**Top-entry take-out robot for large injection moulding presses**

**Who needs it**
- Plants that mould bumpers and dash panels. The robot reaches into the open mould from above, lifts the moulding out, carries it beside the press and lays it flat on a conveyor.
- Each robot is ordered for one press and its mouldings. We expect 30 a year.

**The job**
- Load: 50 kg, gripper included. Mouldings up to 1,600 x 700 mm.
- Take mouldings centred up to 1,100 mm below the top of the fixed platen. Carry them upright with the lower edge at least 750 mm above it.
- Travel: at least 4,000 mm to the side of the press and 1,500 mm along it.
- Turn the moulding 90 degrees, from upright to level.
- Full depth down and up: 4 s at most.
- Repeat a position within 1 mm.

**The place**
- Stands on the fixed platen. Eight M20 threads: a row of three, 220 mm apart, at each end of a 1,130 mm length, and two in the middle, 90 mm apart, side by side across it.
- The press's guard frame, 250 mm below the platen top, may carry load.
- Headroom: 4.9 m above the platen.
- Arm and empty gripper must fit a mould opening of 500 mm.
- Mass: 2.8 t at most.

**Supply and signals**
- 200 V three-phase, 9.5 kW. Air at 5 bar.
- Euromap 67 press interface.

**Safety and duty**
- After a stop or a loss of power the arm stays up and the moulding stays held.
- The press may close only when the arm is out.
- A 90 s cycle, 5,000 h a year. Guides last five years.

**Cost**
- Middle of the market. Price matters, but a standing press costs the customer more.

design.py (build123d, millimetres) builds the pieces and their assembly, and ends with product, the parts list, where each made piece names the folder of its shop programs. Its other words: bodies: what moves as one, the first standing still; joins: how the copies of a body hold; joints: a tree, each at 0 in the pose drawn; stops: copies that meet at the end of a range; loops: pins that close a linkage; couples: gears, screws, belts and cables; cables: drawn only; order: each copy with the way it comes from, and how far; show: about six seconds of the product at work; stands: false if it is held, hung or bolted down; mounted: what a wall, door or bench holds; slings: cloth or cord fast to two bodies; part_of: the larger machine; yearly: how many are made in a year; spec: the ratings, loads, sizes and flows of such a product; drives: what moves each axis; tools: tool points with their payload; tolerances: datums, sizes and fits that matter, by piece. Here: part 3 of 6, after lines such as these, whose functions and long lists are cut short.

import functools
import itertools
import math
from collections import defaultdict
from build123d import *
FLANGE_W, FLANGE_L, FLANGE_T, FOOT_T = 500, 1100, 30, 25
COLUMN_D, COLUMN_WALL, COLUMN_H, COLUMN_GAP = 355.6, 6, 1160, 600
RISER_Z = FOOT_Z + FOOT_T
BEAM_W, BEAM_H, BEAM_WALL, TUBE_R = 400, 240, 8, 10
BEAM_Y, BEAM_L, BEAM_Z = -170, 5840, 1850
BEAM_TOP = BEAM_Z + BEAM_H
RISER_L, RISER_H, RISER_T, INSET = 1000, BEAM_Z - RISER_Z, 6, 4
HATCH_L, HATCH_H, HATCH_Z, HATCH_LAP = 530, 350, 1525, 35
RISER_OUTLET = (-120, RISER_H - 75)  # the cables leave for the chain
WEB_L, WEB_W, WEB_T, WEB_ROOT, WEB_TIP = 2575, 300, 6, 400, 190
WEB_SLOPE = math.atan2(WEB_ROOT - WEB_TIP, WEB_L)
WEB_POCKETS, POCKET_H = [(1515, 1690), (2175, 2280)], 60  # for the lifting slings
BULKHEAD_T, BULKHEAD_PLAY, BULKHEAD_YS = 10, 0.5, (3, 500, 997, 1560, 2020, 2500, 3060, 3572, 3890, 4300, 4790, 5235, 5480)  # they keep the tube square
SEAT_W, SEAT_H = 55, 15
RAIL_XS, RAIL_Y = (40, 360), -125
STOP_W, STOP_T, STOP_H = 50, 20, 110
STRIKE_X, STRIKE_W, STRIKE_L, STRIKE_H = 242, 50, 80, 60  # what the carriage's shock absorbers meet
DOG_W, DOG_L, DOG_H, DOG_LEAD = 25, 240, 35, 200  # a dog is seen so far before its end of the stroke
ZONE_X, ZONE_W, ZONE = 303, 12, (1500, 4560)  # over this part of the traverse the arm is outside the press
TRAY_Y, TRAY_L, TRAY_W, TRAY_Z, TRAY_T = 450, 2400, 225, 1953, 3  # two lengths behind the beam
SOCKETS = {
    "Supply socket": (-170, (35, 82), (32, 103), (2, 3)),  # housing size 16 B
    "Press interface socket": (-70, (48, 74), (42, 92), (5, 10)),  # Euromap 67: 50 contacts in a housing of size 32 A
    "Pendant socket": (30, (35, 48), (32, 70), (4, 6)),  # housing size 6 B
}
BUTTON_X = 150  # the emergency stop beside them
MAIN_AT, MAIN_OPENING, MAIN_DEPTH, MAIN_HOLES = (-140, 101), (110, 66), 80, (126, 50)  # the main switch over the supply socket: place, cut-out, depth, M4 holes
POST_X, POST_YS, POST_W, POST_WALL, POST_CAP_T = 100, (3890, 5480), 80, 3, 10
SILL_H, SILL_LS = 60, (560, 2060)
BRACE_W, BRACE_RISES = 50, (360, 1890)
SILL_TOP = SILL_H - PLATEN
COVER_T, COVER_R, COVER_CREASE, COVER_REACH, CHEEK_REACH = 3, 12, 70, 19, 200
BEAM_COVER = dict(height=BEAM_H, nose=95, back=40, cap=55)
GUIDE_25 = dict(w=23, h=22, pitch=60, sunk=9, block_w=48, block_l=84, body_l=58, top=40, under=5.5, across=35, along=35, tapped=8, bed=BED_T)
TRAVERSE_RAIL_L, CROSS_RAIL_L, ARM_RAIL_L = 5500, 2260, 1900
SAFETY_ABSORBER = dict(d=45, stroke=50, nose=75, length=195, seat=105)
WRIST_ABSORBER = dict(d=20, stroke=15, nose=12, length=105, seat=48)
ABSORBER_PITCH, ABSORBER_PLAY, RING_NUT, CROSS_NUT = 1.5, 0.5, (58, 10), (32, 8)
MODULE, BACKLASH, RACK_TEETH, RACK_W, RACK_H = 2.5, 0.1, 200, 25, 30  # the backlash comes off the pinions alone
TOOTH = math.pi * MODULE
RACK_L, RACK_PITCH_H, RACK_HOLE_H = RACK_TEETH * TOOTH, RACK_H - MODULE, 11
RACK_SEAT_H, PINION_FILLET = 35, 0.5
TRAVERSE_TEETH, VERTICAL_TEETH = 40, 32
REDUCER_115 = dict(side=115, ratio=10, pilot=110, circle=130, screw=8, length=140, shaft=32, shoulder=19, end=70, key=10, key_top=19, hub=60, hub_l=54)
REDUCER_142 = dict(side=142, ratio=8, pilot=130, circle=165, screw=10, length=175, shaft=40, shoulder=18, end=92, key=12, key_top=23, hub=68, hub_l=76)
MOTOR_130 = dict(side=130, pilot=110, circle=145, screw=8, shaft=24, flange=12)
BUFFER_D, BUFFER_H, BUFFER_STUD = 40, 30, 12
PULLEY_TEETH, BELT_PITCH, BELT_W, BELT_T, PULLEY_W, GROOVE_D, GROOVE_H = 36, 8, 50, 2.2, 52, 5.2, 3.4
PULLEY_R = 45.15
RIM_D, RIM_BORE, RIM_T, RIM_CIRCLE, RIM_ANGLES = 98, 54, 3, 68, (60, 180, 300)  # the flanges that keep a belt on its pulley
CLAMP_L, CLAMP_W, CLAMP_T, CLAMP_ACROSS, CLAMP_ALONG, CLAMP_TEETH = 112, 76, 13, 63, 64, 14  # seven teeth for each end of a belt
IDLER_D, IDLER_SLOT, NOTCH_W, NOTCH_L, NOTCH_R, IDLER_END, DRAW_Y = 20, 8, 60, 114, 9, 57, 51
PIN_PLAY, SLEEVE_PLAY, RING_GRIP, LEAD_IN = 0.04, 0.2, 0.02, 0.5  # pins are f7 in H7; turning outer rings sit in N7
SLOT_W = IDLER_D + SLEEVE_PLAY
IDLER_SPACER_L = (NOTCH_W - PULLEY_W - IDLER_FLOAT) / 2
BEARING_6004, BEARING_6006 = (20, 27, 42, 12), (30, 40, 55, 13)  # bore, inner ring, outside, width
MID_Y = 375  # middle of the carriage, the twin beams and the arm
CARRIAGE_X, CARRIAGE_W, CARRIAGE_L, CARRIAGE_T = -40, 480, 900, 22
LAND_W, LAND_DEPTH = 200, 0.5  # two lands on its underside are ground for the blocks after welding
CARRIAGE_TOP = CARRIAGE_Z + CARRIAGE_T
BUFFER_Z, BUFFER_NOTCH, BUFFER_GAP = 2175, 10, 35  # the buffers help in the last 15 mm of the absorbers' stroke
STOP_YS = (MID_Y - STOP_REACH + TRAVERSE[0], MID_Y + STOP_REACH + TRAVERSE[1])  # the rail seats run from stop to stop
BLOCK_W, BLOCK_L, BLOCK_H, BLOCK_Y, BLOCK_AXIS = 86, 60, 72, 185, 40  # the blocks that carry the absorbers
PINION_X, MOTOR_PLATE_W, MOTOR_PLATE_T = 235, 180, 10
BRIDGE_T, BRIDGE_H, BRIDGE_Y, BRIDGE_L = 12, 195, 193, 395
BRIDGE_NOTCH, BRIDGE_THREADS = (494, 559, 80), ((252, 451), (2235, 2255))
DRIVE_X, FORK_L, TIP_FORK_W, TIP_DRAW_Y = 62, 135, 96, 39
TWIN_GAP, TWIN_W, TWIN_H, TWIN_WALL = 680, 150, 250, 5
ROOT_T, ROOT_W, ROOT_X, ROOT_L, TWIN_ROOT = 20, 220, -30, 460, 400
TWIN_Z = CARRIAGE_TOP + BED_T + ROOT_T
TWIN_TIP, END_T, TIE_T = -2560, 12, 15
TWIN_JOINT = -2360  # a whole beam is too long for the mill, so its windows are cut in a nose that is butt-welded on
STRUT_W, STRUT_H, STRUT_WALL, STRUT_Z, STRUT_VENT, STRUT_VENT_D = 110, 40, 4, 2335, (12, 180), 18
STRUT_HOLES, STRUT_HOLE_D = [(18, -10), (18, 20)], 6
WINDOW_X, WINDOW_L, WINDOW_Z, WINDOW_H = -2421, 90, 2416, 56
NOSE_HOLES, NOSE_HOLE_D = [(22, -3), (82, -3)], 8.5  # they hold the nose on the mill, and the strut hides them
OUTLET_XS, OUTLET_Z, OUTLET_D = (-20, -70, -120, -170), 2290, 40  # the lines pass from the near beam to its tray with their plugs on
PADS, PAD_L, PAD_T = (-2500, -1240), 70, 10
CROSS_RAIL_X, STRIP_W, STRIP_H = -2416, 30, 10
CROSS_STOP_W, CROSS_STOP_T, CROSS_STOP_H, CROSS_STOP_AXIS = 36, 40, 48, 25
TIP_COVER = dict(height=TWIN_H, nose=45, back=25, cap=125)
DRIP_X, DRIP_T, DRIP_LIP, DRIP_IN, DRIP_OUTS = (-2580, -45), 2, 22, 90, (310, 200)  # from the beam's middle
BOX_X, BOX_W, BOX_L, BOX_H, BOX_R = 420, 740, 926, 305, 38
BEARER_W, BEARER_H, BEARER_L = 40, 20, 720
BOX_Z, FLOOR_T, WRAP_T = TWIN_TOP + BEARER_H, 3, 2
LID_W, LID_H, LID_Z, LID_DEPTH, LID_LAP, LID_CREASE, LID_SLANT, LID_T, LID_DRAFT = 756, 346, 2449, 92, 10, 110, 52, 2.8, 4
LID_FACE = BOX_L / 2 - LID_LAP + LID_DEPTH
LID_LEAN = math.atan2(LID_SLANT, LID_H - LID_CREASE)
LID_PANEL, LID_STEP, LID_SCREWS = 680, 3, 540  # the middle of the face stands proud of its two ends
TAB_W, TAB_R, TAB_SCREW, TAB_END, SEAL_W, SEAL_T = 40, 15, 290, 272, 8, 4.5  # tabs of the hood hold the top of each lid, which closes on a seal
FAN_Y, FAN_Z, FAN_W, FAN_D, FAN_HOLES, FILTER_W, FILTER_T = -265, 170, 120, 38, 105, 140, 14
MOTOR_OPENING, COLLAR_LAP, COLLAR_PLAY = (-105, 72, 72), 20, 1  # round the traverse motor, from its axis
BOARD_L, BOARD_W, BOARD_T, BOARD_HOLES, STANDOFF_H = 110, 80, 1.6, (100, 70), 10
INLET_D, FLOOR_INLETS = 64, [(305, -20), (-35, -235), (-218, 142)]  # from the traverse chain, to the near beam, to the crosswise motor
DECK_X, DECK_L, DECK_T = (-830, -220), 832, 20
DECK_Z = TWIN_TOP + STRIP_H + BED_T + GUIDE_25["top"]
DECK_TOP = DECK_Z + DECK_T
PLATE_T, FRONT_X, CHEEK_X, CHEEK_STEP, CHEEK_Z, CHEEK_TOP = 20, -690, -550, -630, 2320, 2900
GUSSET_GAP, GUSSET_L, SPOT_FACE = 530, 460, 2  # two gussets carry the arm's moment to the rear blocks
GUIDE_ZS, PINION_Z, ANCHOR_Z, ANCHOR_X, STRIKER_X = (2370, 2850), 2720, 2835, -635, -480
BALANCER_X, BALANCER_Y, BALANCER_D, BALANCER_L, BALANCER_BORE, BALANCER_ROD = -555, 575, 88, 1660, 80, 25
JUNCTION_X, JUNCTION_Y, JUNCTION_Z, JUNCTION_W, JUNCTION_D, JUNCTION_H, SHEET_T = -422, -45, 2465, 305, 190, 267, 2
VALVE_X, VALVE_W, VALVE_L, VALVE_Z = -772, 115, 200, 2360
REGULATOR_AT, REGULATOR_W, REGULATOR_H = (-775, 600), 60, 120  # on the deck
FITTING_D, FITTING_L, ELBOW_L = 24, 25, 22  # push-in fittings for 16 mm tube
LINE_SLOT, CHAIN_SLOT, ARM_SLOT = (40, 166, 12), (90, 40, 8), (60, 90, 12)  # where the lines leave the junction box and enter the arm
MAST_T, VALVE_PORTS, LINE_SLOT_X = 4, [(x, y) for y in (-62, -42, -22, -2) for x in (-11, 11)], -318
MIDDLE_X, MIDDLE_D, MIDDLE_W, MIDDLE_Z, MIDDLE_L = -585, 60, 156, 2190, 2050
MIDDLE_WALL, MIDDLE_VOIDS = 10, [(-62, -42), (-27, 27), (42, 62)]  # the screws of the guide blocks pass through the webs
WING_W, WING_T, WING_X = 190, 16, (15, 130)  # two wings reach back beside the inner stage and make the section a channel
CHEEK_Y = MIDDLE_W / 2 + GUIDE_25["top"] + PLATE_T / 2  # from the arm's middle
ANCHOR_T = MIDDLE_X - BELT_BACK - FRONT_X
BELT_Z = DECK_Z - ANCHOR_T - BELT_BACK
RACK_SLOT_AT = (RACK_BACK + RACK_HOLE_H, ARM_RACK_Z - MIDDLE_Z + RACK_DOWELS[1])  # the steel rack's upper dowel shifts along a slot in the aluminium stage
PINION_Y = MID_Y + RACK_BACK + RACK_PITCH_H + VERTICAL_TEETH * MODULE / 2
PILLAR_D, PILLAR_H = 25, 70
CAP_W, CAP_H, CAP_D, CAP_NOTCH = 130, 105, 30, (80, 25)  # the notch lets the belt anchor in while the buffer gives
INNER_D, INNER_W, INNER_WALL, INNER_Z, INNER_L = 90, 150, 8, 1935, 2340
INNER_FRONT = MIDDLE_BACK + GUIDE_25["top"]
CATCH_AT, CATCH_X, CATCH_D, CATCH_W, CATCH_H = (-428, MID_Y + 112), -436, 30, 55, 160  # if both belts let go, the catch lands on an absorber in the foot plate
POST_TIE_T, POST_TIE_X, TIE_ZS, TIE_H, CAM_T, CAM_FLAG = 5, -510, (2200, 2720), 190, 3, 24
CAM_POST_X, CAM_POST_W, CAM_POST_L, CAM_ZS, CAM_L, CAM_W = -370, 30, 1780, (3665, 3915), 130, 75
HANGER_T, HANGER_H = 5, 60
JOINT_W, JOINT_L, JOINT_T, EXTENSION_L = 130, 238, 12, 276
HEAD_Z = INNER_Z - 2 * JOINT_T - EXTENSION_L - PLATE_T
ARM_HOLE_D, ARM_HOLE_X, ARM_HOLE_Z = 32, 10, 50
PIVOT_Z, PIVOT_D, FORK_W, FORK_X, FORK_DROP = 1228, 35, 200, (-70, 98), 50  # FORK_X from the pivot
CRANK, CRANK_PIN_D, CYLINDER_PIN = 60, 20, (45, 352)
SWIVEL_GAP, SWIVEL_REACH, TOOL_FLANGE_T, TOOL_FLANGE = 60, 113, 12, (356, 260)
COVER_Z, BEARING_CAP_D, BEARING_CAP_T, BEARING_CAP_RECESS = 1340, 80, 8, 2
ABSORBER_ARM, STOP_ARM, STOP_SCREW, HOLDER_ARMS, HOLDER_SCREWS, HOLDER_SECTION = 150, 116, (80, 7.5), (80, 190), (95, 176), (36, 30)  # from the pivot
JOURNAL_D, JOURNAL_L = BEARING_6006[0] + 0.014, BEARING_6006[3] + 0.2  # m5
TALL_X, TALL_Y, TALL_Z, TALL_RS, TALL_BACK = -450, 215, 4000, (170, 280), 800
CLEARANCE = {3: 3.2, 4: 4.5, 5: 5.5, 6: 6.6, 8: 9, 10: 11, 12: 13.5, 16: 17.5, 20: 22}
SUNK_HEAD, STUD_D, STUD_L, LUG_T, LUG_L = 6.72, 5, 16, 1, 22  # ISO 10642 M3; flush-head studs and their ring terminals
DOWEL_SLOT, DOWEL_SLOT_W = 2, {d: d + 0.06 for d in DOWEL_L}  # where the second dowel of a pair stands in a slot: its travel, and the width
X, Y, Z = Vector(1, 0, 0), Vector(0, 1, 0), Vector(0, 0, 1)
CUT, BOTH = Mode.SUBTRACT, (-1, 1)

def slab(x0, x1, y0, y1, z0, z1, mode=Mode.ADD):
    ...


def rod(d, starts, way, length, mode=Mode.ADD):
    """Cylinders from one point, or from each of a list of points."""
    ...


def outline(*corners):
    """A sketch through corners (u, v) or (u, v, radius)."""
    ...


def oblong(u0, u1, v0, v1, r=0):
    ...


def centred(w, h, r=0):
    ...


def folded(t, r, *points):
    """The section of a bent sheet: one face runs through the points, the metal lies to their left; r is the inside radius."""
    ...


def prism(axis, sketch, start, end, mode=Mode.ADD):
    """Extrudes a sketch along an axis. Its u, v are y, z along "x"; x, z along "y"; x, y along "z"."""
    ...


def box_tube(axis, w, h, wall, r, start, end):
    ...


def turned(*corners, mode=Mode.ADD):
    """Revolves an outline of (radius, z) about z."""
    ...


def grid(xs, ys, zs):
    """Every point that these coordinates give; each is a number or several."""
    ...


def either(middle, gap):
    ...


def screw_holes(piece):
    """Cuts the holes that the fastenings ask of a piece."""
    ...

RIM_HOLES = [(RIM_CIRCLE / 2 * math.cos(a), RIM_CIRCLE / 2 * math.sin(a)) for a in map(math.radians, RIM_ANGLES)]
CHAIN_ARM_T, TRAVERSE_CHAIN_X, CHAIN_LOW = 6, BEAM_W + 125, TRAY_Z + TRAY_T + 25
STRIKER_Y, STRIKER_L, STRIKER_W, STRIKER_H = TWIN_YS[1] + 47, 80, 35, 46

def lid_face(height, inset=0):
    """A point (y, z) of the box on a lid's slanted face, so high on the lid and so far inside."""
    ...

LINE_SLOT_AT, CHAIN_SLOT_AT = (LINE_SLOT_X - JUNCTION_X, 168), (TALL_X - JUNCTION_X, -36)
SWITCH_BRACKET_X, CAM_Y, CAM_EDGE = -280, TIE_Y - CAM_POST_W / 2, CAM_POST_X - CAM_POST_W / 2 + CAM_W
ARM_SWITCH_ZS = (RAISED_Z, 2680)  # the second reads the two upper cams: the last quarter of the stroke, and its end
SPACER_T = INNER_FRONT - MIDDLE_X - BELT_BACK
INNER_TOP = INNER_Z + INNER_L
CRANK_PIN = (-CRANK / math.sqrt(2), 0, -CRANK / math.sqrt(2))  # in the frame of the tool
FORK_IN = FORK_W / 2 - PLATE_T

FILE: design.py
def make_pedestal_flange():
    with BuildPart() as p:
        prism("z", centred(FLANGE_W, FLANGE_L, 10), 0, FLANGE_T)
        rod(COLUMN_D - 80, grid(0, either(0, COLUMN_GAP), 0), Z, FLANGE_T, CUT)  # vents the columns
        screw_holes("Pedestal flange")
    return p.part


def make_riser_foot():
    with BuildPart() as p:
        prism("z", centred(FLANGE_W, FLANGE_L, 10), 0, FOOT_T)
        prism("z", centred(BEAM_W - 80, RISER_L - 80, 40), 0, FOOT_T, CUT)
        screw_holes("Riser foot")
    return p.part


def riser_wall():
    slab(0, RISER_T, -RISER_L / 2, RISER_L / 2, 0, RISER_H)
    prism("x", Pos(0, HATCH_Z - RISER_Z) * centred(HATCH_L - 2 * HATCH_LAP, HATCH_H - 2 * HATCH_LAP, 25), 0, RISER_T, CUT)


def make_riser_front():
    with BuildPart() as p:
        riser_wall()
        screw_holes("Riser front")
    return p.part


def make_riser_back():
    with BuildPart() as p:
        riser_wall()
        rod(INLET_D, (0, *RISER_OUTLET), X, RISER_T, CUT)
        screw_holes("Riser back")
    return p.part


def make_riser_end():
    half = BEAM_W / 2 - INSET - RISER_T
    with BuildPart() as p:
        slab(-half, half, 0, RISER_T, 0, RISER_H)
    return p.part


def make_riser_gusset():
    top = BEAM_TOP - TUBE_R - 5 - RISER_Z
    with BuildPart() as p:
        prism("y", outline((INSET, 0), (-42, 0), (-42, 20), (-10, top), (0, top), (0, RISER_H), (INSET, RISER_H)), -6, 6)
    return p.part


def make_riser_cover():
    with BuildPart() as p:
        prism("x", centred(HATCH_L, HATCH_H, 8), 0, SHEET_T)
        screw_holes("Riser cover")
    return p.part


def make_connector_panel():
    with BuildPart() as p:
        prism("x", centred(HATCH_L, HATCH_H, 8), 0, SHEET_T)
        for y, opening, _, _ in SOCKETS.values():
            prism("x", Pos(y, 0) * centred(*opening, 2), 0, SHEET_T, CUT)
        prism("x", Pos(*MAIN_AT) * centred(*MAIN_OPENING, 2), 0, SHEET_T, CUT)
        rod(34, (0, BUTTON_X, 0), X, SHEET_T, CUT)
        screw_holes("Connector panel")
    return p.part


def make_web_side():
    with BuildPart() as p:
        prism("x", outline((0, 0), (0, -WEB_ROOT), (WEB_L, -WEB_TIP), (WEB_L, 0)), 0, WEB_T)
        for start, end in WEB_POCKETS:
            prism("x", outline((start, 0), (start, -POCKET_H, 5), (end, -POCKET_H, 5), (end, 0)), 0, WEB_T, CUT)
    return p.part


WEB_INSIDE = WEB_W - INSET - 2 * WEB_T


def make_web_floor():
    with BuildPart() as p:
        slab(0, WEB_INSIDE, 0, (WEB_L - WEB_T) / math.cos(WEB_SLOPE) - WEB_T * math.tan(WEB_SLOPE), 0, WEB_T)
    return p.part


def make_web_end():
    with BuildPart() as p:
        slab(0, WEB_INSIDE, 0, WEB_T, -WEB_TIP - 1, 0)
    return p.part


def make_traverse_beam():
    with BuildPart() as p:
        box_tube("y", BEAM_W, BEAM_H, BEAM_WALL, TUBE_R, 0, BEAM_L)
        screw_holes("Traverse beam")
    return p.part


def make_bulkhead():
    """It is slid into the beam and stands on its floor."""
    half, top = BEAM_W / 2 - BEAM_WALL - BULKHEAD_PLAY, BEAM_H - 2 * BEAM_WALL - BULKHEAD_PLAY
    with BuildPart() as p:
        prism("y", oblong(-half, half, 0, top, 6), -BULKHEAD_T / 2, BULKHEAD_T / 2)
        rod(110, (0, -BULKHEAD_T / 2, top / 2), Y, BULKHEAD_T, CUT)
    return p.part


def make_traverse_rail_seat():
    with BuildPart() as p:
        slab(-SEAT_W / 2, SEAT_W / 2, 0, STOP_YS[1] - STOP_YS[0], 0, SEAT_H)
        screw_holes("Traverse rail seat")
    return p.part


def make_rack_seat():
    with BuildPart() as p:
        slab(0, RACK_W, 0, round(3 * RACK_L), 0, RACK_SEAT_H)
        screw_holes("Rack seat")
    return p.part


def make_traverse_stop():
    with BuildPart() as p:
        slab(-STOP_W / 2, STOP_W / 2, -STOP_T, 0, 0, STOP_H)
        screw_holes("Traverse stop")
    return p.part


def make_strike_block():
    with BuildPart() as p:
        slab(-STRIKE_W / 2, STRIKE_W / 2, -STRIKE_L, 0, 0, STRIKE_H)
    return p.part


def make_zone_cam():
    with BuildPart() as p:
        slab(-ZONE_W / 2, ZONE_W / 2, *ZONE, 0, DOG_H)
    return p.part


def make_switch_dog():
    with BuildPart() as p:
        slab(-DOG_W / 2, DOG_W / 2, -DOG_L / 2, DOG_L / 2, 0, DOG_H)
    return p.part


def make_traverse_chain_tray():
    with BuildPart() as p:
        prism("y", folded(TRAY_T, 3, (0, 110), (0, 0), (TRAY_W, 0), (TRAY_W, 50)), 0, TRAY_L)
        screw_holes("Traverse chain tray")
    return p.part


# ---------------------------------------------------------------- props
def make_post():
    with BuildPart() as p:
        box_tube("z", POST_W, POST_W, POST_WALL, 6, 0, BEAM_Z - POST_CAP_T - SILL_TOP)
    return p.part


def make_post_cap():
    with BuildPart() as p:
        prism("z", centred(110, 160, 6), 0, POST_CAP_T)
        rod(12, (0, 0, 0), Z, POST_CAP_T, CUT)  # vent
        screw_holes("Post cap")
    return p.part


def sill(length):
    with BuildPart() as p:
        box_tube("x", POST_W, SILL_H, POST_WALL, 6, -length, 0)
    return p.part


def make_short_sill():
    return sill(SILL_LS[0])


def make_long_sill():
    return sill(SILL_LS[1])


def make_cross_sill():
    with BuildPart() as p:
        box_tube("y", POST_W, SILL_H, POST_WALL, 6, 0, POST_YS[1] - POST_YS[0] - POST_W)
    return p.part


def brace(rise):
    """A tube at 45 degrees, mitred to the post and to the sill."""
    length, half = rise * math.sqrt(2), BRACE_W / 2
    with BuildPart() as p:
        box_tube("x", BRACE_W, BRACE_W, POST_WALL, 6, -half, length + half)
        prism("y", outline((half, half), (-half, -half), (length + half, -half), (length - half, half)), -half, half, Mode.INTERSECT)
    return p.part


def make_short_brace():
    return brace(BRACE_RISES[0])


def make_long_brace():
    return brace(BRACE_RISES[1])


# ---------------------------------------------------------------- end covers
def cover_line(cover, inset):
    """The side view of an end cover, so far inside its outer face: from the top flange round the nose to the bottom flange."""
    top, nose, lean = cover["height"] + COVER_T - inset, inset - cover["nose"], math.atan2(cover["back"], COVER_CREASE)
    crease = cover["height"] + COVER_T - COVER_CREASE - inset * math.tan(lean / 2)
    return [(COVER_REACH, top), (nose + (top - crease) * math.tan(lean), top), (nose, crease), (nose, inset - COVER_T), (COVER_REACH, inset - COVER_T)]


def cap_body(cover, inset):
    line = cover_line(cover, inset)
    with BuildPart() as p:
        prism("x", outline(*line[:2], (*line[2], 50 - inset), *line[3:]), inset - COVER_T, cover["cap"])
        side = p.faces().sort_by(Axis.X)[0].edges()
        fillet([e for e in side if e.center().Y < line[1][0] + 1e-3], 28 - inset)
        rims = [e for f in (p.faces().sort_by(Axis.Z)[0], p.faces().sort_by(Axis.Z)[-1]) for e in f.edges()]
        fillet([e for e in rims if e.center().X < cover["cap"] - 1e-3 and e.center().Y < COVER_REACH - 1e-3], COVER_R - inset)
    return p.part


def corner_cap(kind, cover, hand):
    outside, room = cap_body(cover, 0), cap_body(cover, COVER_T)
    with BuildPart() as p:
        add(outside)
        add(room, mode=CUT)
        low, high = COVER_R - COVER_T, cover["height"] + COVER_T - COVER_R
        prism("x", outline((COVER_REACH, low), (CHEEK_REACH, high - 4), (CHEEK_REACH, high), (COVER_REACH, high)), -COVER_T, 0)
        if hand == "right":
            mirror(about=Plane.YZ, mode=Mode.REPLACE)
        screw_holes(f"{kind} cap {hand}")
    return p.part


def end_panel(kind, cover, width):
    line, half = cover_line(cover, 0), width / 2 - cover["cap"] - 0.3
    with BuildPart() as p:
        prism("x", folded(COVER_T, COVER_R - COVER_T, *line[:2], (*line[2], 50 - COVER_T), *line[3:]), -half, half)
        screw_holes(f"{kind} panel")
    return p.part


def make_beam_cap_left():
    return corner_cap("Beam", BEAM_COVER, "left")


def make_beam_cap_right():
    return corner_cap("Beam", BEAM_COVER, "right")


def make_beam_panel():
    return end_panel("Beam", BEAM_COVER, BEAM_W)


def make_tip_cap_left():
    return corner_cap("Tip", TIP_COVER, "left")


def make_tip_cap_right():
    return corner_cap("Tip", TIP_COVER, "right")


def make_tip_panel():
    return end_panel("Tip", TIP_COVER, TWIN_GAP + TWIN_W)


# ---------------------------------------------------------------- racks, pinions and pulleys
PRESSURE = math.radians(20)


def make_rack():
    slope, half = math.tan(PRESSURE), TOOTH / 4
    top, root = half + MODULE * slope, half - 1.25 * MODULE * slope
    gap = [(top, RACK_H), (root, RACK_H - 2.25 * MODULE), (-root, RACK_H - 2.25 * MODULE), (-top, RACK_H)]
    teeth = [((k + 0.5) * TOOTH + x, y) for k in reversed(range(RACK_TEETH)) for x, y in gap]
    with BuildPart() as p:
        prism("z", outline((0, 0), (RACK_L, 0), (RACK_L, RACK_H), *teeth, (0, RACK_H)), 0, RACK_W)
        screw_holes("Rack")
    return p.part


def involute_wheel(teeth):
    """A spur wheel's section, with a tooth on +x."""
    pitch = teeth * MODULE / 2
    base, tip, root = pitch * math.cos(PRESSURE), pitch + MODULE, pitch - 1.25 * MODULE
    involute = lambda r: math.sqrt(max((r / base) ** 2 - 1, 0)) - math.acos(min(base / r, 1))
    half = lambda r: (TOOTH / 2 - BACKLASH) / (2 * pitch) + involute(pitch) - involute(r)
    polar = lambda r, a: (r * math.cos(a), r * math.sin(a))
    radii = [root + (tip - root) * k / 5 for k in range(6)]
    with BuildSketch() as sketch:
        with BuildLine():
            for a in (2 * math.pi * k / teeth for k in range(teeth)):
                Spline([polar(r, a - half(r)) for r in radii])
                ThreePointArc(polar(tip, a - half(tip)), polar(tip, a), polar(tip, a + half(tip)))
                Spline([polar(r, a + half(r)) for r in reversed(radii)])
                ThreePointArc(polar(root, a + half(root)), polar(root, a + math.pi / teeth), polar(root, a + 2 * math.pi / teeth - half(root)))
        make_face()
    return sketch.sketch


def keyway(size):
    top, half = size["key_top"] + 0.3, size["key"] / 2
    return outline((0, -half), (top, -half, PINION_FILLET), (top, half, PINION_FILLET), (0, half))


def keyed_bore(size, length):
    """H7 bore with lead-ins, and its keyway to DIN 6885."""
    r = size["shaft"] / 2
    turned((0, 0), (r + 0.8, 0), (r, 0.8), (r, length - 0.8), (r + 0.8, length), (0, length), mode=CUT)
    prism("z", keyway(size), 0, length, CUT)


def pinion(piece, teeth, size):
    with BuildPart() as p:
        rod(size["hub"], (0, 0, 0), Z, size["hub_l"] - RACK_W)
        prism("z", involute_wheel(teeth), size["hub_l"] - RACK_W, size["hub_l"])
        fillet(p.edges().filter_by(GeomType.CIRCLE).filter_by(lambda e: abs(e.radius - size["hub"] / 2) < 1e-3).sort_by(Axis.Z)[-1], PINION_FILLET)
        keyed_bore(size, size["hub_l"])
        screw_holes(piece)
    return p.part

def make_traverse_pinion():
    return pinion("Traverse pinion", TRAVERSE_TEETH, REDUCER_115)


def make_vertical_pinion():
    return pinion("Vertical pinion", VERTICAL_TEETH, REDUCER_142)


def pulley_section():
    """Drawn pulley bar for belts of 8 mm pitch."""
    with BuildSketch() as sketch:
        Circle(PULLEY_R)
        with PolarLocations(PULLEY_R - GROOVE_H + GROOVE_D / 2, PULLEY_TEETH):
            Circle(GROOVE_D / 2, mode=CUT)
    return sketch.sketch


def make_drive_pulley():
    with BuildPart() as p:
        prism("z", pulley_section(), 0, PULLEY_W)
        keyed_bore(REDUCER_115, PULLEY_W)
        screw_holes("Drive pulley")
    return p.part


IDLER_BORE = 36


def make_idler_pulley():
    half, seat, deep = PULLEY_W / 2, (BEARING_6004[2] - RING_GRIP) / 2, BEARING_6004[3]
    side = [(IDLER_BORE / 2, half - deep), (seat, half - deep), (seat, half - LEAD_IN), (seat + LEAD_IN, half), (0, half)]
    with BuildPart() as p:
        prism("z", pulley_section(), -half, half)
        turned(*[(r, -z) for r, z in reversed(side)], *side, mode=CUT)
        screw_holes("Idler pulley")
    return p.part


def make_pulley_flange():
    with BuildPart() as p:
        rod(RIM_D, (0, 0, 0), Z, RIM_T)
        rod(RIM_BORE, (0, 0, 0), Z, RIM_T, CUT)
        with Locations(*[(x, y, RIM_T) for x, y in RIM_HOLES]):
            CounterSinkHole(CLEARANCE[3] / 2, SUNK_HEAD / 2, counter_sink_angle=90)
    return p.part


def pin(d, length, piece=None):
    """A ground pin with a lead-in at each end."""
    r, half = (d - PIN_PLAY) / 2, length / 2
    with BuildPart() as p:
        turned((0, -half), (r - 1, -half), (r, 1 - half), (r, half - 1), (r - 1, half), (0, half))
        screw_holes(piece)
    return p.part


def sleeve(bore, outside, length):
    with BuildPart() as p:
        turned((bore / 2, 0), (outside / 2, 0), (outside / 2, length), (bore / 2, length))
    return p.part


def make_idler_shaft():
    return pin(IDLER_D, MIDDLE_W, "Idler shaft")


def make_tip_shaft():
    return pin(IDLER_D, TIP_FORK_W, "Tip shaft")


def make_idler_spacer():
    return sleeve(IDLER_D + SLEEVE_PLAY, 26, IDLER_SPACER_L)


CLAMP_GROOVES, CLAMP_GROOVE_L = [BELT_PITCH * (k - (CLAMP_TEETH - 1) / 2) for k in range(CLAMP_TEETH)], BELT_W + 3


def make_belt_clamp():
    with BuildPart() as p:
        slab(-CLAMP_L / 2, CLAMP_L / 2, -CLAMP_W / 2, CLAMP_W / 2, 0, CLAMP_T)
        slab(-CLAMP_L / 2, CLAMP_L / 2, -CLAMP_GROOVE_L / 2, CLAMP_GROOVE_L / 2, CLAMP_T - BELT_T, CLAMP_T, CUT)  # the belt's bed
        with BuildSketch(Plane.XY.offset(CLAMP_T - BELT_T)):
            with Locations(*[(x, 0) for x in CLAMP_GROOVES]):
                SlotOverall(CLAMP_GROOVE_L - 1, GROOVE_D, rotation=90)
        extrude(amount=-GROOVE_H, mode=CUT)
        screw_holes("Belt clamp")
    return p.part


def clamp_block(piece, thickness):
    with BuildPart() as p:
        slab(-CLAMP_L / 2, CLAMP_L / 2, -CLAMP_W / 2, CLAMP_W / 2, 0, thickness)
        screw_holes(piece)
    return p.part


def make_belt_anchor():
    return clamp_block("Belt anchor", ANCHOR_T)


def make_belt_spacer():
    return clamp_block("Belt spacer", SPACER_T)


# ---------------------------------------------------------------- traverse carriage and twin beams
def make_carriage_plate():
    end = CARRIAGE_L / 2
    with BuildPart() as p:
        prism("z", oblong(0, CARRIAGE_W, -end, end, 6), 0, CARRIAGE_T)
        rod(160, (PINION_X - CARRIAGE_X, 0, 0), Z, CARRIAGE_T, CUT)
        for side, x in zip(BOTH, RAIL_XS):
            slab(0, CARRIAGE_W, *either(side * TWIN_GAP / 2, LAND_W), 0, LAND_DEPTH, CUT)
            prism("z", Pos(x - CARRIAGE_X, side * end) * centred(BUFFER_D + 20, 2 * BUFFER_NOTCH, 4), 0, CARRIAGE_T, CUT)
        screw_holes("Carriage plate")
    return p.part


def make_absorber_block():
    with BuildPart() as p:
        slab(-BLOCK_W / 2, BLOCK_W / 2, -BLOCK_L / 2, BLOCK_L / 2, -BLOCK_H, 0)
        rod(SAFETY_ABSORBER["d"] + ABSORBER_PLAY, (0, -BLOCK_L / 2, -BLOCK_AXIS), Y, BLOCK_L, CUT)
        screw_holes("Absorber block")
    return p.part


def make_motor_plate():
    with BuildPart() as p:
        prism("z", centred(MOTOR_PLATE_W, MOTOR_PLATE_W + 30, 8), 0, MOTOR_PLATE_T)
        rod(REDUCER_115["pilot"], (0, 0, 0), Z, MOTOR_PLATE_T, CUT)
        screw_holes("Motor plate")
    return p.part


def make_chain_arm():
    with BuildPart() as p:
        prism("z", oblong(-185, 80, -55, 55, 6), 0, CHAIN_ARM_T)
        screw_holes("Chain arm")
    return p.part


def make_bridge():
    start, end, floor = BRIDGE_NOTCH[0] - BRIDGE_Y, BRIDGE_NOTCH[1] - BRIDGE_Y, BRIDGE_NOTCH[2]
    with BuildPart() as p:
        slab(0, BRIDGE_T, 0, BRIDGE_L, 0, BRIDGE_H)
        prism("x", outline((start, BRIDGE_H), (start, floor, 6), (end, floor, 6), (end, BRIDGE_H)), 0, BRIDGE_T, CUT)
        screw_holes("Bridge")
    return p.part


def make_drive_bracket():
    front, foot = CARRIAGE_X + BRIDGE_T - DRIVE_X, CARRIAGE_TOP - BELT_Z
    with BuildPart() as p:
        prism("y", outline((front, foot), (75, foot), (75, 68, 10), (front, 68, 10)), 0, BRIDGE_T)
        rod(REDUCER_115["pilot"], (0, 0, 0), Y, BRIDGE_T, CUT)
        screw_holes("Drive bracket")
    return p.part


def root_plate(piece, thickness):
    with BuildPart() as p:
        prism("z", oblong(0, ROOT_L, -ROOT_W / 2, ROOT_W / 2, 6), -thickness / 2, thickness / 2)
        screw_holes(piece)
    return p.part


def make_root_flange():
    return root_plate("Root flange", ROOT_T)


def twin_beam(piece, outlets=()):
    with BuildPart() as p:
        box_tube("x", TWIN_W, TWIN_H, TWIN_WALL, TUBE_R, 0, TWIN_ROOT - TWIN_JOINT)
        for x in outlets:
            rod(OUTLET_D, (x - TWIN_JOINT, 0, OUTLET_Z - TWIN_Z - TWIN_H / 2), -Y, TWIN_W / 2, CUT)
        screw_holes(piece)
    return p.part


def make_near_beam():
    return twin_beam("Near beam", OUTLET_XS)


def make_far_beam():
    return twin_beam("Far beam")


def make_twin_beam_nose():
    with BuildPart() as p:
        box_tube("x", TWIN_W, TWIN_H, TWIN_WALL, TUBE_R, 0, TWIN_JOINT - TWIN_TIP)
        prism("y", Pos(WINDOW_X - TWIN_TIP, WINDOW_Z - TWIN_Z - TWIN_H / 2) * centred(WINDOW_L, WINDOW_H, 6), -TWIN_W / 2, TWIN_W / 2, CUT)
        rod(NOSE_HOLE_D, [(x, -TWIN_W / 2, z) for x, z in NOSE_HOLES], Y, TWIN_W, CUT)
        screw_holes("Twin beam nose")
    return p.part


def make_tip_strut():
    half = (TWIN_GAP - TWIN_W) / 2 - 1
    with BuildPart() as p:
        box_tube("y", STRUT_W, STRUT_H, STRUT_WALL, 4, -half, half)
        rod(STRUT_VENT_D, (*STRUT_VENT, 0), -Z, STRUT_H / 2, CUT)
        rod(STRUT_HOLE_D, [(*point, 0) for point in STRUT_HOLES], -Z, STRUT_H / 2, CUT)
    return p.part


def make_twin_beam_end():
    with BuildPart() as p:
        prism("x", centred(TWIN_W, TWIN_H, TUBE_R), 0, END_T)
        screw_holes("Twin beam end")
    return p.part


def make_crosswise_rail_seat():
    with BuildPart() as p:
        slab(0, CROSS_RAIL_L, -STRIP_W / 2, STRIP_W / 2, 0, STRIP_H)
        screw_holes("Crosswise rail seat")
    return p.part


def make_beam_pad():
    with BuildPart() as p:
        slab(-PAD_L / 2, PAD_L / 2, -TWIN_W / 2, TWIN_W / 2, 0, PAD_T)
        rod(12, (0, 34, 0), Z, PAD_T, CUT)  # takes the peg of a shipping stand
    return p.part


def make_box_bearer():
    with BuildPart() as p:
        prism("x", centred(BEARER_W, BEARER_H), -BEARER_L / 2, BEARER_L / 2)
        screw_holes("Box bearer")
    return p.part


def make_crosswise_stop():
    with BuildPart() as p:
        slab(-CROSS_STOP_AXIS, CROSS_STOP_H - CROSS_STOP_AXIS, -CROSS_STOP_W / 2, CROSS_STOP_W / 2, 0, CROSS_STOP_T)
        screw_holes("Crosswise stop")
    return p.part


def make_tip_tie():
    with BuildPart() as p:
        prism("x", oblong(*either(0, TWIN_GAP + TWIN_W), 0, TWIN_H, TUBE_R), 0, TIE_T)
        screw_holes("Tip tie")
    return p.part


def drip_tray(piece, side, out):
    """A tray under a twin beam, notched for the beam's pads."""
    near, far = sorted((side * out, -side * DRIP_IN))
    with BuildPart() as p:
        prism("x", folded(DRIP_T, 2, (near, DRIP_LIP), (near, 0), (far, 0), (far, DRIP_LIP)), *DRIP_X)
        for start, pad in zip((DRIP_X[0], PADS[1] - PAD_L / 2 - 3), PADS):
            slab(start, pad + PAD_L / 2 + 3, side * (TWIN_W / 2 + 6), -side * DRIP_IN, 0, DRIP_LIP, CUT)
        screw_holes(piece)
    return p.part


def make_near_tray():
    return drip_tray("Near tray", -1, DRIP_OUTS[0])


def make_far_tray():
    return drip_tray("Far tray", 1, DRIP_OUTS[1])


# ---------------------------------------------------------------- driver box
def make_box_floor():
    x, y = BOX_W / 2, LID_FACE - LID_T
    front, back, half = MOTOR_OPENING
    with BuildPart() as p:
        prism("y", folded(FLOOR_T, 3, (-x, 45), (-x, 0), (x, 0), (x, 45)), -BOX_L / 2, BOX_L / 2)
        prism("x", folded(FLOOR_T, 3, (-y, 55), (-y, 0), (y, 0), (y, 55)), -x + 60, x - 60)
        prism("z", centred(BOX_W - 16, 2 * y - 30, 10), 0, FLOOR_T)  # closes the corners under the lids
        prism("z", Pos(PINION_X - BOX_X, 0) * oblong(front, back, -half, half, 10), 0, FLOOR_T, CUT)
        rod(INLET_D, [(*point, 0) for point in FLOOR_INLETS], Z, FLOOR_T, CUT)
        screw_holes("Box floor")
    return p.part


def make_motor_collar():
    """One of the two halves that close the floor round the traverse motor."""
    front, back, reach = MOTOR_OPENING
    half, flat = MOTOR_130["side"] / 2 + COLLAR_PLAY, motor_flat(MOTOR_130) + COLLAR_PLAY
    left, right, edge, seam = front - COLLAR_LAP, back + COLLAR_LAP / 2, reach + COLLAR_LAP, 0.25
    with BuildPart() as p:
        prism("z", outline((left, seam), (-half, seam), (-half, flat), (-flat, half), (flat, half), (half, flat), (half, seam), (right, seam), (right, edge, 4), (left, edge, 4)), -WRAP_T / 2, WRAP_T / 2)
        screw_holes("Motor collar")
    return p.part


def make_box_hood():
    x, corner, end = BOX_W / 2 + WRAP_T, lid_face(BOX_Z + BOX_H - LID_Z, LID_T), lid_face(TAB_END, LID_T)
    with BuildPart() as p:
        prism("y", folded(WRAP_T, BOX_R, (x, 0), (x, BOX_H), (-x, BOX_H), (-x, 0)), -BOX_L / 2, BOX_L / 2)
        for middle in either(0, LID_SCREWS):
            prism("x", folded(WRAP_T, TAB_R, end, corner, (-corner[0], corner[1]), (-end[0], end[1])), *either(middle, TAB_W))
        rod(FAN_W - 6, grid(x, (FAN_Y, -FAN_Y), FAN_Z), -X, WRAP_T, CUT)
        screw_holes("Box hood")
    return p.part


def lid_body(inset, below=0):
    """The lid's shape so far inside its outer face, continued below its rim."""
    def tub(width, depth):
        side, top = inset / math.cos(draft) - below * math.tan(draft), depth - inset
        with BuildPart() as p:
            extrude(Pos(0, 0, -below) * oblong(side - width / 2, width / 2 - side, side, LID_H - side, 46 - side), amount=depth + below, dir=Z, taper=LID_DRAFT)
            prism("x", outline((-20, -below), (LID_H + 20, -below), (LID_H + 20, top - (LID_H + 20 - crease) * math.tan(LID_LEAN)), (crease, top, 100 - inset), (-20, top)), -LID_W, LID_W, Mode.INTERSECT)
            face = [e for f in p.faces() if f.normal_at().Z > 0.9 for e in f.edges()]
            fillet([e for e in face if sum(e.is_same(other) for other in face) == 1], 24 - inset)
        return p.part

    draft, crease = math.radians(LID_DRAFT), LID_CREASE - inset * math.tan(LID_LEAN / 2)
    middle, ends = tub(LID_PANEL, LID_DEPTH), tub(LID_W, LID_DEPTH - LID_STEP)
    with BuildPart() as p:
        add(middle)
        add(ends)
    return p.part


def make_box_lid():
    outside, room = lid_body(0), lid_body(LID_T, 1)
    with BuildPart() as p:
        add(outside)
        add(room, mode=CUT)
        screw_holes("Box lid")
    return p.part


def make_interface_board():
    with BuildPart() as p:
        prism("z", centred(BOARD_L, BOARD_W), 0, BOARD_T)
        screw_holes("Interface board")
    return p.part


# ---------------------------------------------------------------- crosswise carriage
def make_deck():
    step, front, back, half = CHEEK_STEP - MIDDLE_X - 8, -70, CAM_EDGE - MIDDLE_X + 10, CHEEK_Y + PLATE_T / 2 + 10
    x, y, lines, near = BALANCER_X - MIDDLE_X + 52, BALANCER_Y - MID_Y + 52, TALL_X - MIDDLE_X - 60, TALL_Y - MID_Y - 32
    with BuildPart() as p:
        prism("z", oblong(DECK_X[0] - MIDDLE_X, DECK_X[1] - MIDDLE_X, -DECK_L / 2, DECK_L / 2, 10), 0, DECK_T)
        window = outline((front, -85, 8), (step, -85, 3), (step, -half, 3), (lines, -half, 8), (lines, near, 8), (back, near, 8), (back, half, 8), (x, half, 8), (x, y, 45), (step, y, 30), (step, 85, 3), (front, 85, 8))
        prism("z", window, 0, DECK_T, CUT)
        prism("z", Pos(VALVE_X - MIDDLE_X, 0) * centred(46, 146, 8), 0, DECK_T, CUT)  # over the valves' ports
        rod(FITTING_D + 6, (REGULATOR_AT[0] - MIDDLE_X, REGULATOR_AT[1] - MID_Y, 0), Z, DECK_T, CUT)
        screw_holes("Deck")
    return p.part


def make_deck_gusset():
    top = CHEEK_TOP - DECK_TOP
    with BuildPart() as p:
        prism("y", outline((0, 0), (GUSSET_L, 0), (GUSSET_L, 35, 10), (40, top, 10), (0, top)), -PLATE_T / 2, PLATE_T / 2)
        screw_holes("Deck gusset")
    return p.part


def cheek(piece, notched):
    back, step, foot, top = CHEEK_X - FRONT_X, CHEEK_STEP - FRONT_X, CHEEK_Z - DECK_TOP, CHEEK_TOP - DECK_TOP
    with BuildPart() as p:
        prism("y", outline((0, 0), (step, 0, 7), (step, foot), (back, foot), (back, top), (0, top)), -PLATE_T / 2, PLATE_T / 2)
        if notched:  # for the pinion
            low, high = either(PINION_Z - DECK_TOP, 100)
            prism("y", outline((0, low), (82, low, 10), (82, high, 10), (0, high)), -PLATE_T / 2, PLATE_T / 2, CUT)
        screw_holes(piece)
    return p.part


def make_near_cheek():
    return cheek("Near cheek", False)


def make_far_cheek():
    return cheek("Far cheek", True)


def make_front_plate():
    with BuildPart() as p:
        prism("x", oblong(*either(0, GUSSET_GAP + PLATE_T), 0, CHEEK_TOP - DECK_TOP, 2), 0, PLATE_T)
        rod(REDUCER_142["pilot"], (0, PINION_Y - MID_Y, PINION_Z - DECK_TOP), X, PLATE_T, CUT)
        screw_holes("Front plate")
    return p.part


def make_bottom_plate():
    edge, gap = CHEEK_Y + PLATE_T / 2 + 4, MIDDLE_W / 2 + GUIDE_25["h"] + 4
    with BuildPart() as p:
        prism("z", outline((-110, -edge, 6), (38, -edge, 6), (38, -gap, 3), (-70, -gap, 8), (-70, gap, 8), (112, gap, 6), (112, 165, 10), (70, 246, 15), (-25, 246, 15), (-110, edge, 10)), 0, PLATE_T)
        rod(41, (BALANCER_X - MIDDLE_X, BALANCER_Y - MID_Y, 0), Z, PLATE_T, CUT)
        screw_holes("Bottom plate")
    return p.part


def make_striker():
    with BuildPart() as p:
        slab(-STRIKER_L / 2, STRIKER_L / 2, -STRIKER_W / 2, STRIKER_W / 2, 0, STRIKER_H)
        screw_holes("Striker")
    return p.part


def make_valve_box():
    x, y, top, gap = VALVE_W / 2, VALVE_L / 2, DECK_Z - VALVE_Z - 2, 2 * SHEET_T + 0.5
    with BuildPart() as p:
        prism("y", folded(SHEET_T, 2, (-x, top), (-x, 0), (x, 0), (x, 40)), gap - y, y - gap)
        prism("x", folded(SHEET_T, 2, (-y, top), (-y, 0), (y, 0), (y, top)), gap - x, x - gap)
        screw_holes("Valve box")
    return p.part


def pillar(piece, d, length):
    with BuildPart() as p:
        turned((0, 0), (d / 2 - 0.5, 0), (d / 2, 0.5), (d / 2, length - 0.5), (d / 2 - 0.5, length), (0, length))
        screw_holes(piece)
    return p.part


def make_box_hanger():
    with BuildPart() as p:
        slab(-6, 6, -6, 6, 0, DECK_Z - VALVE_Z - SHEET_T)
        screw_holes("Box hanger")
    return p.part


def make_chain_mast():
    with BuildPart() as p:
        prism("x", folded(MAST_T, 4, (0, 2850 - DECK_TOP), (0, 0), (55, 0)), -105, 55)
        screw_holes("Chain mast")
    return p.part


def make_junction_box():
    half, reach = JUNCTION_W / 2 - SHEET_T - 0.5, 2 * SHEET_T - JUNCTION_D
    with BuildPart() as p:
        prism("x", folded(SHEET_T, 2, (reach, 0), (0, 0), (0, JUNCTION_H), (reach, JUNCTION_H)), -half, half)
        slab(-half - 88, -half, reach + 6, -12, 0, SHEET_T)  # the tongue that carries the crosswise chain
        prism("z", Pos(*CHAIN_SLOT_AT) * centred(*CHAIN_SLOT), JUNCTION_H - SHEET_T, JUNCTION_H, CUT)
        prism("y", Pos(*LINE_SLOT_AT) * centred(*LINE_SLOT), -SHEET_T, 0, CUT)
        screw_holes("Junction box")
    return p.part


def make_junction_box_lid():
    x, y, low, high = JUNCTION_W / 2, -JUNCTION_D, -SHEET_T, JUNCTION_H + SHEET_T
    with BuildPart() as p:
        prism("z", folded(SHEET_T, 2, (-x, -6), (-x, y), (x, y), (x, -6)), low + 6, high - 6)
        prism("x", folded(SHEET_T, 2, (y + 30, high), (y, high), (y, low), (y + 30, low)), 6 - x, x - 6)
        prism("x", outline((y + 25, low + 6), (-6, low + 6), (-6, 56), (y + 25, 56, 6)), -x, SHEET_T - x, CUT)  # the chain's cables come in
        screw_holes("Junction box lid")
    return p.part


def make_small_chain_bracket():
    with BuildPart() as p:
        prism("x", folded(3, 3, (-50, 0), (0, 0), (0, 130)), -24, 24)
        screw_holes("Small chain bracket")
    return p.part


def make_switch_bracket():
    with BuildPart() as p:
        prism("y", folded(3, 3, (0, ARM_SWITCH_ZS[1] - DECK_TOP + 22), (0, 0), (48, 0)), -46, 46)
        screw_holes("Switch bracket")
    return p.part


# ---------------------------------------------------------------- telescope
def middle_section():
    front, half, wing = MIDDLE_D / 2, MIDDLE_W / 2, WING_W / 2
    side = [(-front, half, 2), (WING_X[0], half, 2), (WING_X[0], wing, 2), (WING_X[1], wing, 2), (WING_X[1], wing - WING_T, 2), (front, wing - WING_T, 2)]
    channel = outline(*[(x, -y, r) for x, y, r in side], *reversed(side))
    with BuildSketch() as sketch:
        add(channel)
        for low, high in MIDDLE_VOIDS:
            with Locations((0, (low + high) / 2)):
                Rectangle(MIDDLE_D - 2 * MIDDLE_WALL, high - low, mode=CUT)
    return sketch.sketch


def pulley_seat(end, way, width):
    """The notch for an idler and the slots for its shaft."""
    half = NOTCH_W / 2
    prism("x", outline((-half, end), (half, end), (half, end + way * NOTCH_L, NOTCH_R), (-half, end + way * NOTCH_L, NOTCH_R)), -MIDDLE_D / 2, MIDDLE_D / 2, CUT)
    with BuildSketch(Plane.XZ) as slot:
        with Locations((0, end + way * IDLER_END)):
            SlotCenterToCenter(IDLER_SLOT, SLOT_W, rotation=90)
    extrude(slot.sketch, amount=width / 2, both=True, mode=CUT)


def make_middle_stage():
    with BuildPart() as p:
        prism("z", middle_section(), 0, MIDDLE_L)
        pulley_seat(0, 1, MIDDLE_W)
        pulley_seat(MIDDLE_L, -1, MIDDLE_W)
        with BuildSketch(Plane.YZ.offset(-MIDDLE_D / 2)):
            with Locations(RACK_SLOT_AT):
                SlotCenterToCenter(DOWEL_SLOT, DOWEL_SLOT_W[10], rotation=90)
        extrude(amount=MIDDLE_WALL, mode=CUT)
        screw_holes("Middle stage")
    return p.part


def make_idler_fork():
    with BuildPart() as p:
        prism("z", centred(MIDDLE_D, TIP_FORK_W), 0, FORK_L)
        pulley_seat(0, 1, TIP_FORK_W)
        screw_holes("Idler fork")
    return p.part


def make_foot_plate():
    edge, gap, x, y = MIDDLE_D / 2 + 2, WING_W / 2 - WING_T, CATCH_AT[0] - MIDDLE_X, CATCH_AT[1] - MID_Y
    with BuildPart() as p:
        prism("z", outline((-60, -112, 4), (20, -112, 10), (135, -104, 6), (135, -gap, 3), (edge, -gap, 3), (edge, gap, 3), (x + 38, gap, 6), (x + 38, y + 38, 30), (115, 160, 20), (50, 228, 15), (0, 228, 15), (-60, 90, 10)), 0, PLATE_T)
        rod(SAFETY_ABSORBER["d"] + ABSORBER_PLAY, (x, y, 0), Z, PLATE_T, CUT)
        screw_holes("Foot plate")
    return p.part


def make_top_plate():
    with BuildPart() as p:
        prism("z", outline((-MIDDLE_D / 2, MIDDLE_W / 2 + 2, 3), (-MIDDLE_D / 2, -MIDDLE_W / 2 - 6, 10), (-16, -CHEEK_Y - 16, 10), (16, -CHEEK_Y - 16, 10), (MIDDLE_D / 2, -MIDDLE_W / 2 - 6, 10), (MIDDLE_D / 2, MIDDLE_W / 2 + 2, 3)), 0, PLATE_T)
        screw_holes("Top plate")
    return p.part


def make_pulley_cap():
    with BuildPart() as p:
        prism("z", outline((0, -CAP_W / 2), (0, CAP_W / 2), (-CAP_D, CAP_W / 2, 4), (-CAP_D, -CAP_W / 2, 4)), 0, CAP_H)
        slab(3 - CAP_D, 0, -NOTCH_W / 2 - 3, NOTCH_W / 2 + 3, 3, CAP_H, CUT)
        slab(-CAP_D, 0, -CAP_NOTCH[0] / 2, CAP_NOTCH[0] / 2, CAP_H - CAP_NOTCH[1], CAP_H, CUT)
        for side in BOTH:
            slab(3 - CAP_D, 0, side * (NOTCH_W / 2 + 6), side * (CAP_W / 2 - 3), 3, CAP_H - CAP_NOTCH[1] - 3, CUT)
        screw_holes("Pulley cap")
    return p.part


def make_buffer_pillar():
    return pillar("Buffer pillar", PILLAR_D, PILLAR_H)


def make_cam_post():
    with BuildPart() as p:
        prism("z", centred(CAM_POST_W, CAM_POST_W), 0, CAM_POST_L)
        screw_holes("Cam post")
    return p.part


def make_post_bracket():
    with BuildPart() as p:
        prism("y", oblong(0, CAM_POST_X + CAM_POST_W / 2 - POST_TIE_X, 0, TIE_H, 4), 0, POST_TIE_T)
        screw_holes("Post bracket")
    return p.part


def make_switch_cam():
    """Its folded flag faces the switch."""
    edge = CAM_W - CAM_POST_W / 2
    with BuildPart() as p:
        prism("z", folded(CAM_T, 3, (-CAM_POST_W / 2, 0), (edge, 0), (edge, CAM_FLAG)), -CAM_L / 2, CAM_L / 2)
        screw_holes("Switch cam")
    return p.part


def make_inner_stage():
    with BuildPart() as p:
        box_tube("z", INNER_D, INNER_W, INNER_WALL, 5, 0, INNER_L)
        rod(ARM_HOLE_D, (ARM_HOLE_X, -INNER_W / 2, ARM_HOLE_Z), Y, INNER_WALL, CUT)
        screw_holes("Inner stage")
    return p.part


def make_arm_extension():
    with BuildPart() as p:
        box_tube("z", INNER_D, INNER_W, INNER_WALL, 5, 0, EXTENSION_L)
        rod(ARM_HOLE_D, (0, -INNER_W / 2, ARM_HOLE_Z), Y, INNER_W, CUT)
        screw_holes("Arm extension")
    return p.part


def joint_flange(piece):
    with BuildPart() as p:
        prism("z", centred(JOINT_W, JOINT_L, 4), 0, JOINT_T)
        prism("z", centred(INNER_D - 24, INNER_W - 40, 12), 0, JOINT_T, CUT)
        screw_holes(piece)
    return p.part


def make_arm_flange():
    return joint_flange("Arm flange")


def make_extension_flange():
    return joint_flange("Extension flange")


def make_chain_hanger():
    """It reaches round the wing of the middle stage, from the back of the inner stage to the end of the tall chain."""
    reach, leg, foot = MID_Y + INNER_W / 2 - 10 - TALL_Y - 25, TALL_X - 50 - INNER_FRONT - INNER_D, TALL_Z - INNER_TOP
    with BuildPart() as p:
        prism("z", folded(HANGER_T, HANGER_T, (leg, 0), (HANGER_T, 0), (HANGER_T, reach)), -HANGER_H, 0)
        prism("y", outline((leg, -HANGER_H), (leg, foot, 6), (-12, foot, 6), (-12, -HANGER_H)), 0, HANGER_T)
        screw_holes("Chain hanger")
    return p.part


def make_arm_lid():
    with BuildPart() as p:
        prism("z", centred(INNER_D + 6, INNER_W, 3), 0, MAST_T)
        prism("z", centred(*ARM_SLOT), 0, MAST_T, CUT)
        screw_holes("Arm lid")
    return p.part


def make_catch():
    with BuildPart() as p:
        slab(-CATCH_D / 2, CATCH_D / 2, 0, CATCH_W, 0, CATCH_H)
        screw_holes("Catch")
    return p.part


# ---------------------------------------------------------------- wrist
def make_wrist_head():
    with BuildPart() as p:
        prism("z", oblong(*FORK_X, -FORK_W / 2, FORK_W / 2, 2), 0, PLATE_T)
        rod(50, (-10, 0, 0), Z, PLATE_T, CUT)
        screw_holes("Wrist head")
    return p.part


BEARING_SHOULDER = 49


def fork_plate(piece, side):
    _, _, seat, deep = BEARING_6006
    low, end = WRIST_ABSORBER["seat"] - SWIVEL_REACH - 5, HOLDER_ARMS[1] + 5
    ear = [(45, -FORK_DROP, 20), (70, low, 10), (end, low, 10), (end, low + 40, 10), (FORK_X[1], 30, 20)]  # carries the stop for the tool facing down
    with BuildPart() as p:
        prism("y", outline((FORK_X[0], HEAD_Z - PIVOT_Z), (FORK_X[0], -FORK_DROP, 30), *(ear if side > 0 else [(FORK_X[1], -FORK_DROP, 30)]), (FORK_X[1], HEAD_Z - PIVOT_Z)), 0, side * PLATE_T)
        rod(BEARING_SHOULDER, (0, 0, 0), side * Y, PLATE_T, CUT)
        rod(seat, (0, side * PLATE_T, 0), -side * Y, deep, CUT)
        chamfer(p.edges().filter_by(GeomType.CIRCLE).filter_by(lambda e: abs(e.radius - seat / 2) < 1e-3).sort_by(Axis((0, 0, 0), side * Y))[-1], LEAD_IN)
        rod(CRANK_PIN_D, (CYLINDER_PIN[0], 0, CYLINDER_PIN[1]), side * Y, PLATE_T, CUT)
        screw_holes(piece)
    return p.part


def make_near_fork_plate():
    return fork_plate("Near fork plate", -1)


def make_far_fork_plate():
    return fork_plate("Far fork plate", 1)


def make_wrist_cover():
    with BuildPart() as p:
        prism("x", oblong(-FORK_W / 2, FORK_W / 2, 0, HEAD_Z + PLATE_T - COVER_Z, 3), -SHEET_T, 0)
        screw_holes("Wrist cover")
    return p.part


def make_swivel_arm():
    ear = CRANK_PIN[0] - 22
    with BuildPart() as p:
        prism("y", outline((38, SWIVEL_REACH), (38, ear, 58), (ear, ear, 22), (ear, -20, 40), (-38, 40, 40), (-38, SWIVEL_REACH)), -PLATE_T / 2, PLATE_T / 2)
        rod(PIVOT_D, (0, -PLATE_T / 2, 0), Y, PLATE_T, CUT)
        rod(CRANK_PIN_D, (CRANK_PIN[0], -PLATE_T / 2, CRANK_PIN[2]), Y, PLATE_T, CUT)
        screw_holes("Swivel arm")
    return p.part


def make_tool_flange():
    with BuildPart() as p:
        prism("z", centred(*TOOL_FLANGE, 10), 0, TOOL_FLANGE_T)
        screw_holes("Tool flange")
    return p.part


def make_pivot_shaft():
    body, journal, end = (PIVOT_D - PIN_PLAY) / 2, JOURNAL_D / 2, FORK_W / 2
    shoulder = end - JOURNAL_L
    half = [(body, shoulder - 1), (body - 1, shoulder), (journal, shoulder), (journal, end - 1), (journal - 1, end), (0, end)]
    with BuildPart() as p:
        turned(*[(r, -z) for r, z in reversed(half)], *half)
    return p.part


def make_crank_pin():
    return pin(CRANK_PIN_D, SWIVEL_GAP + 2 * PLATE_T)


def make_cylinder_pin():
    return pin(CRANK_PIN_D, FORK_W)


def make_pivot_spacer():
    return sleeve(PIVOT_D + SLEEVE_PLAY, BEARING_6006[1], FORK_W / 2 - BEARING_6006[3] - SWIVEL_GAP / 2 - PLATE_T)


def make_cylinder_spacer():
    return sleeve(CRANK_PIN_D + SLEEVE_PLAY, 28, FORK_IN - SWIVEL_GAP / 2)
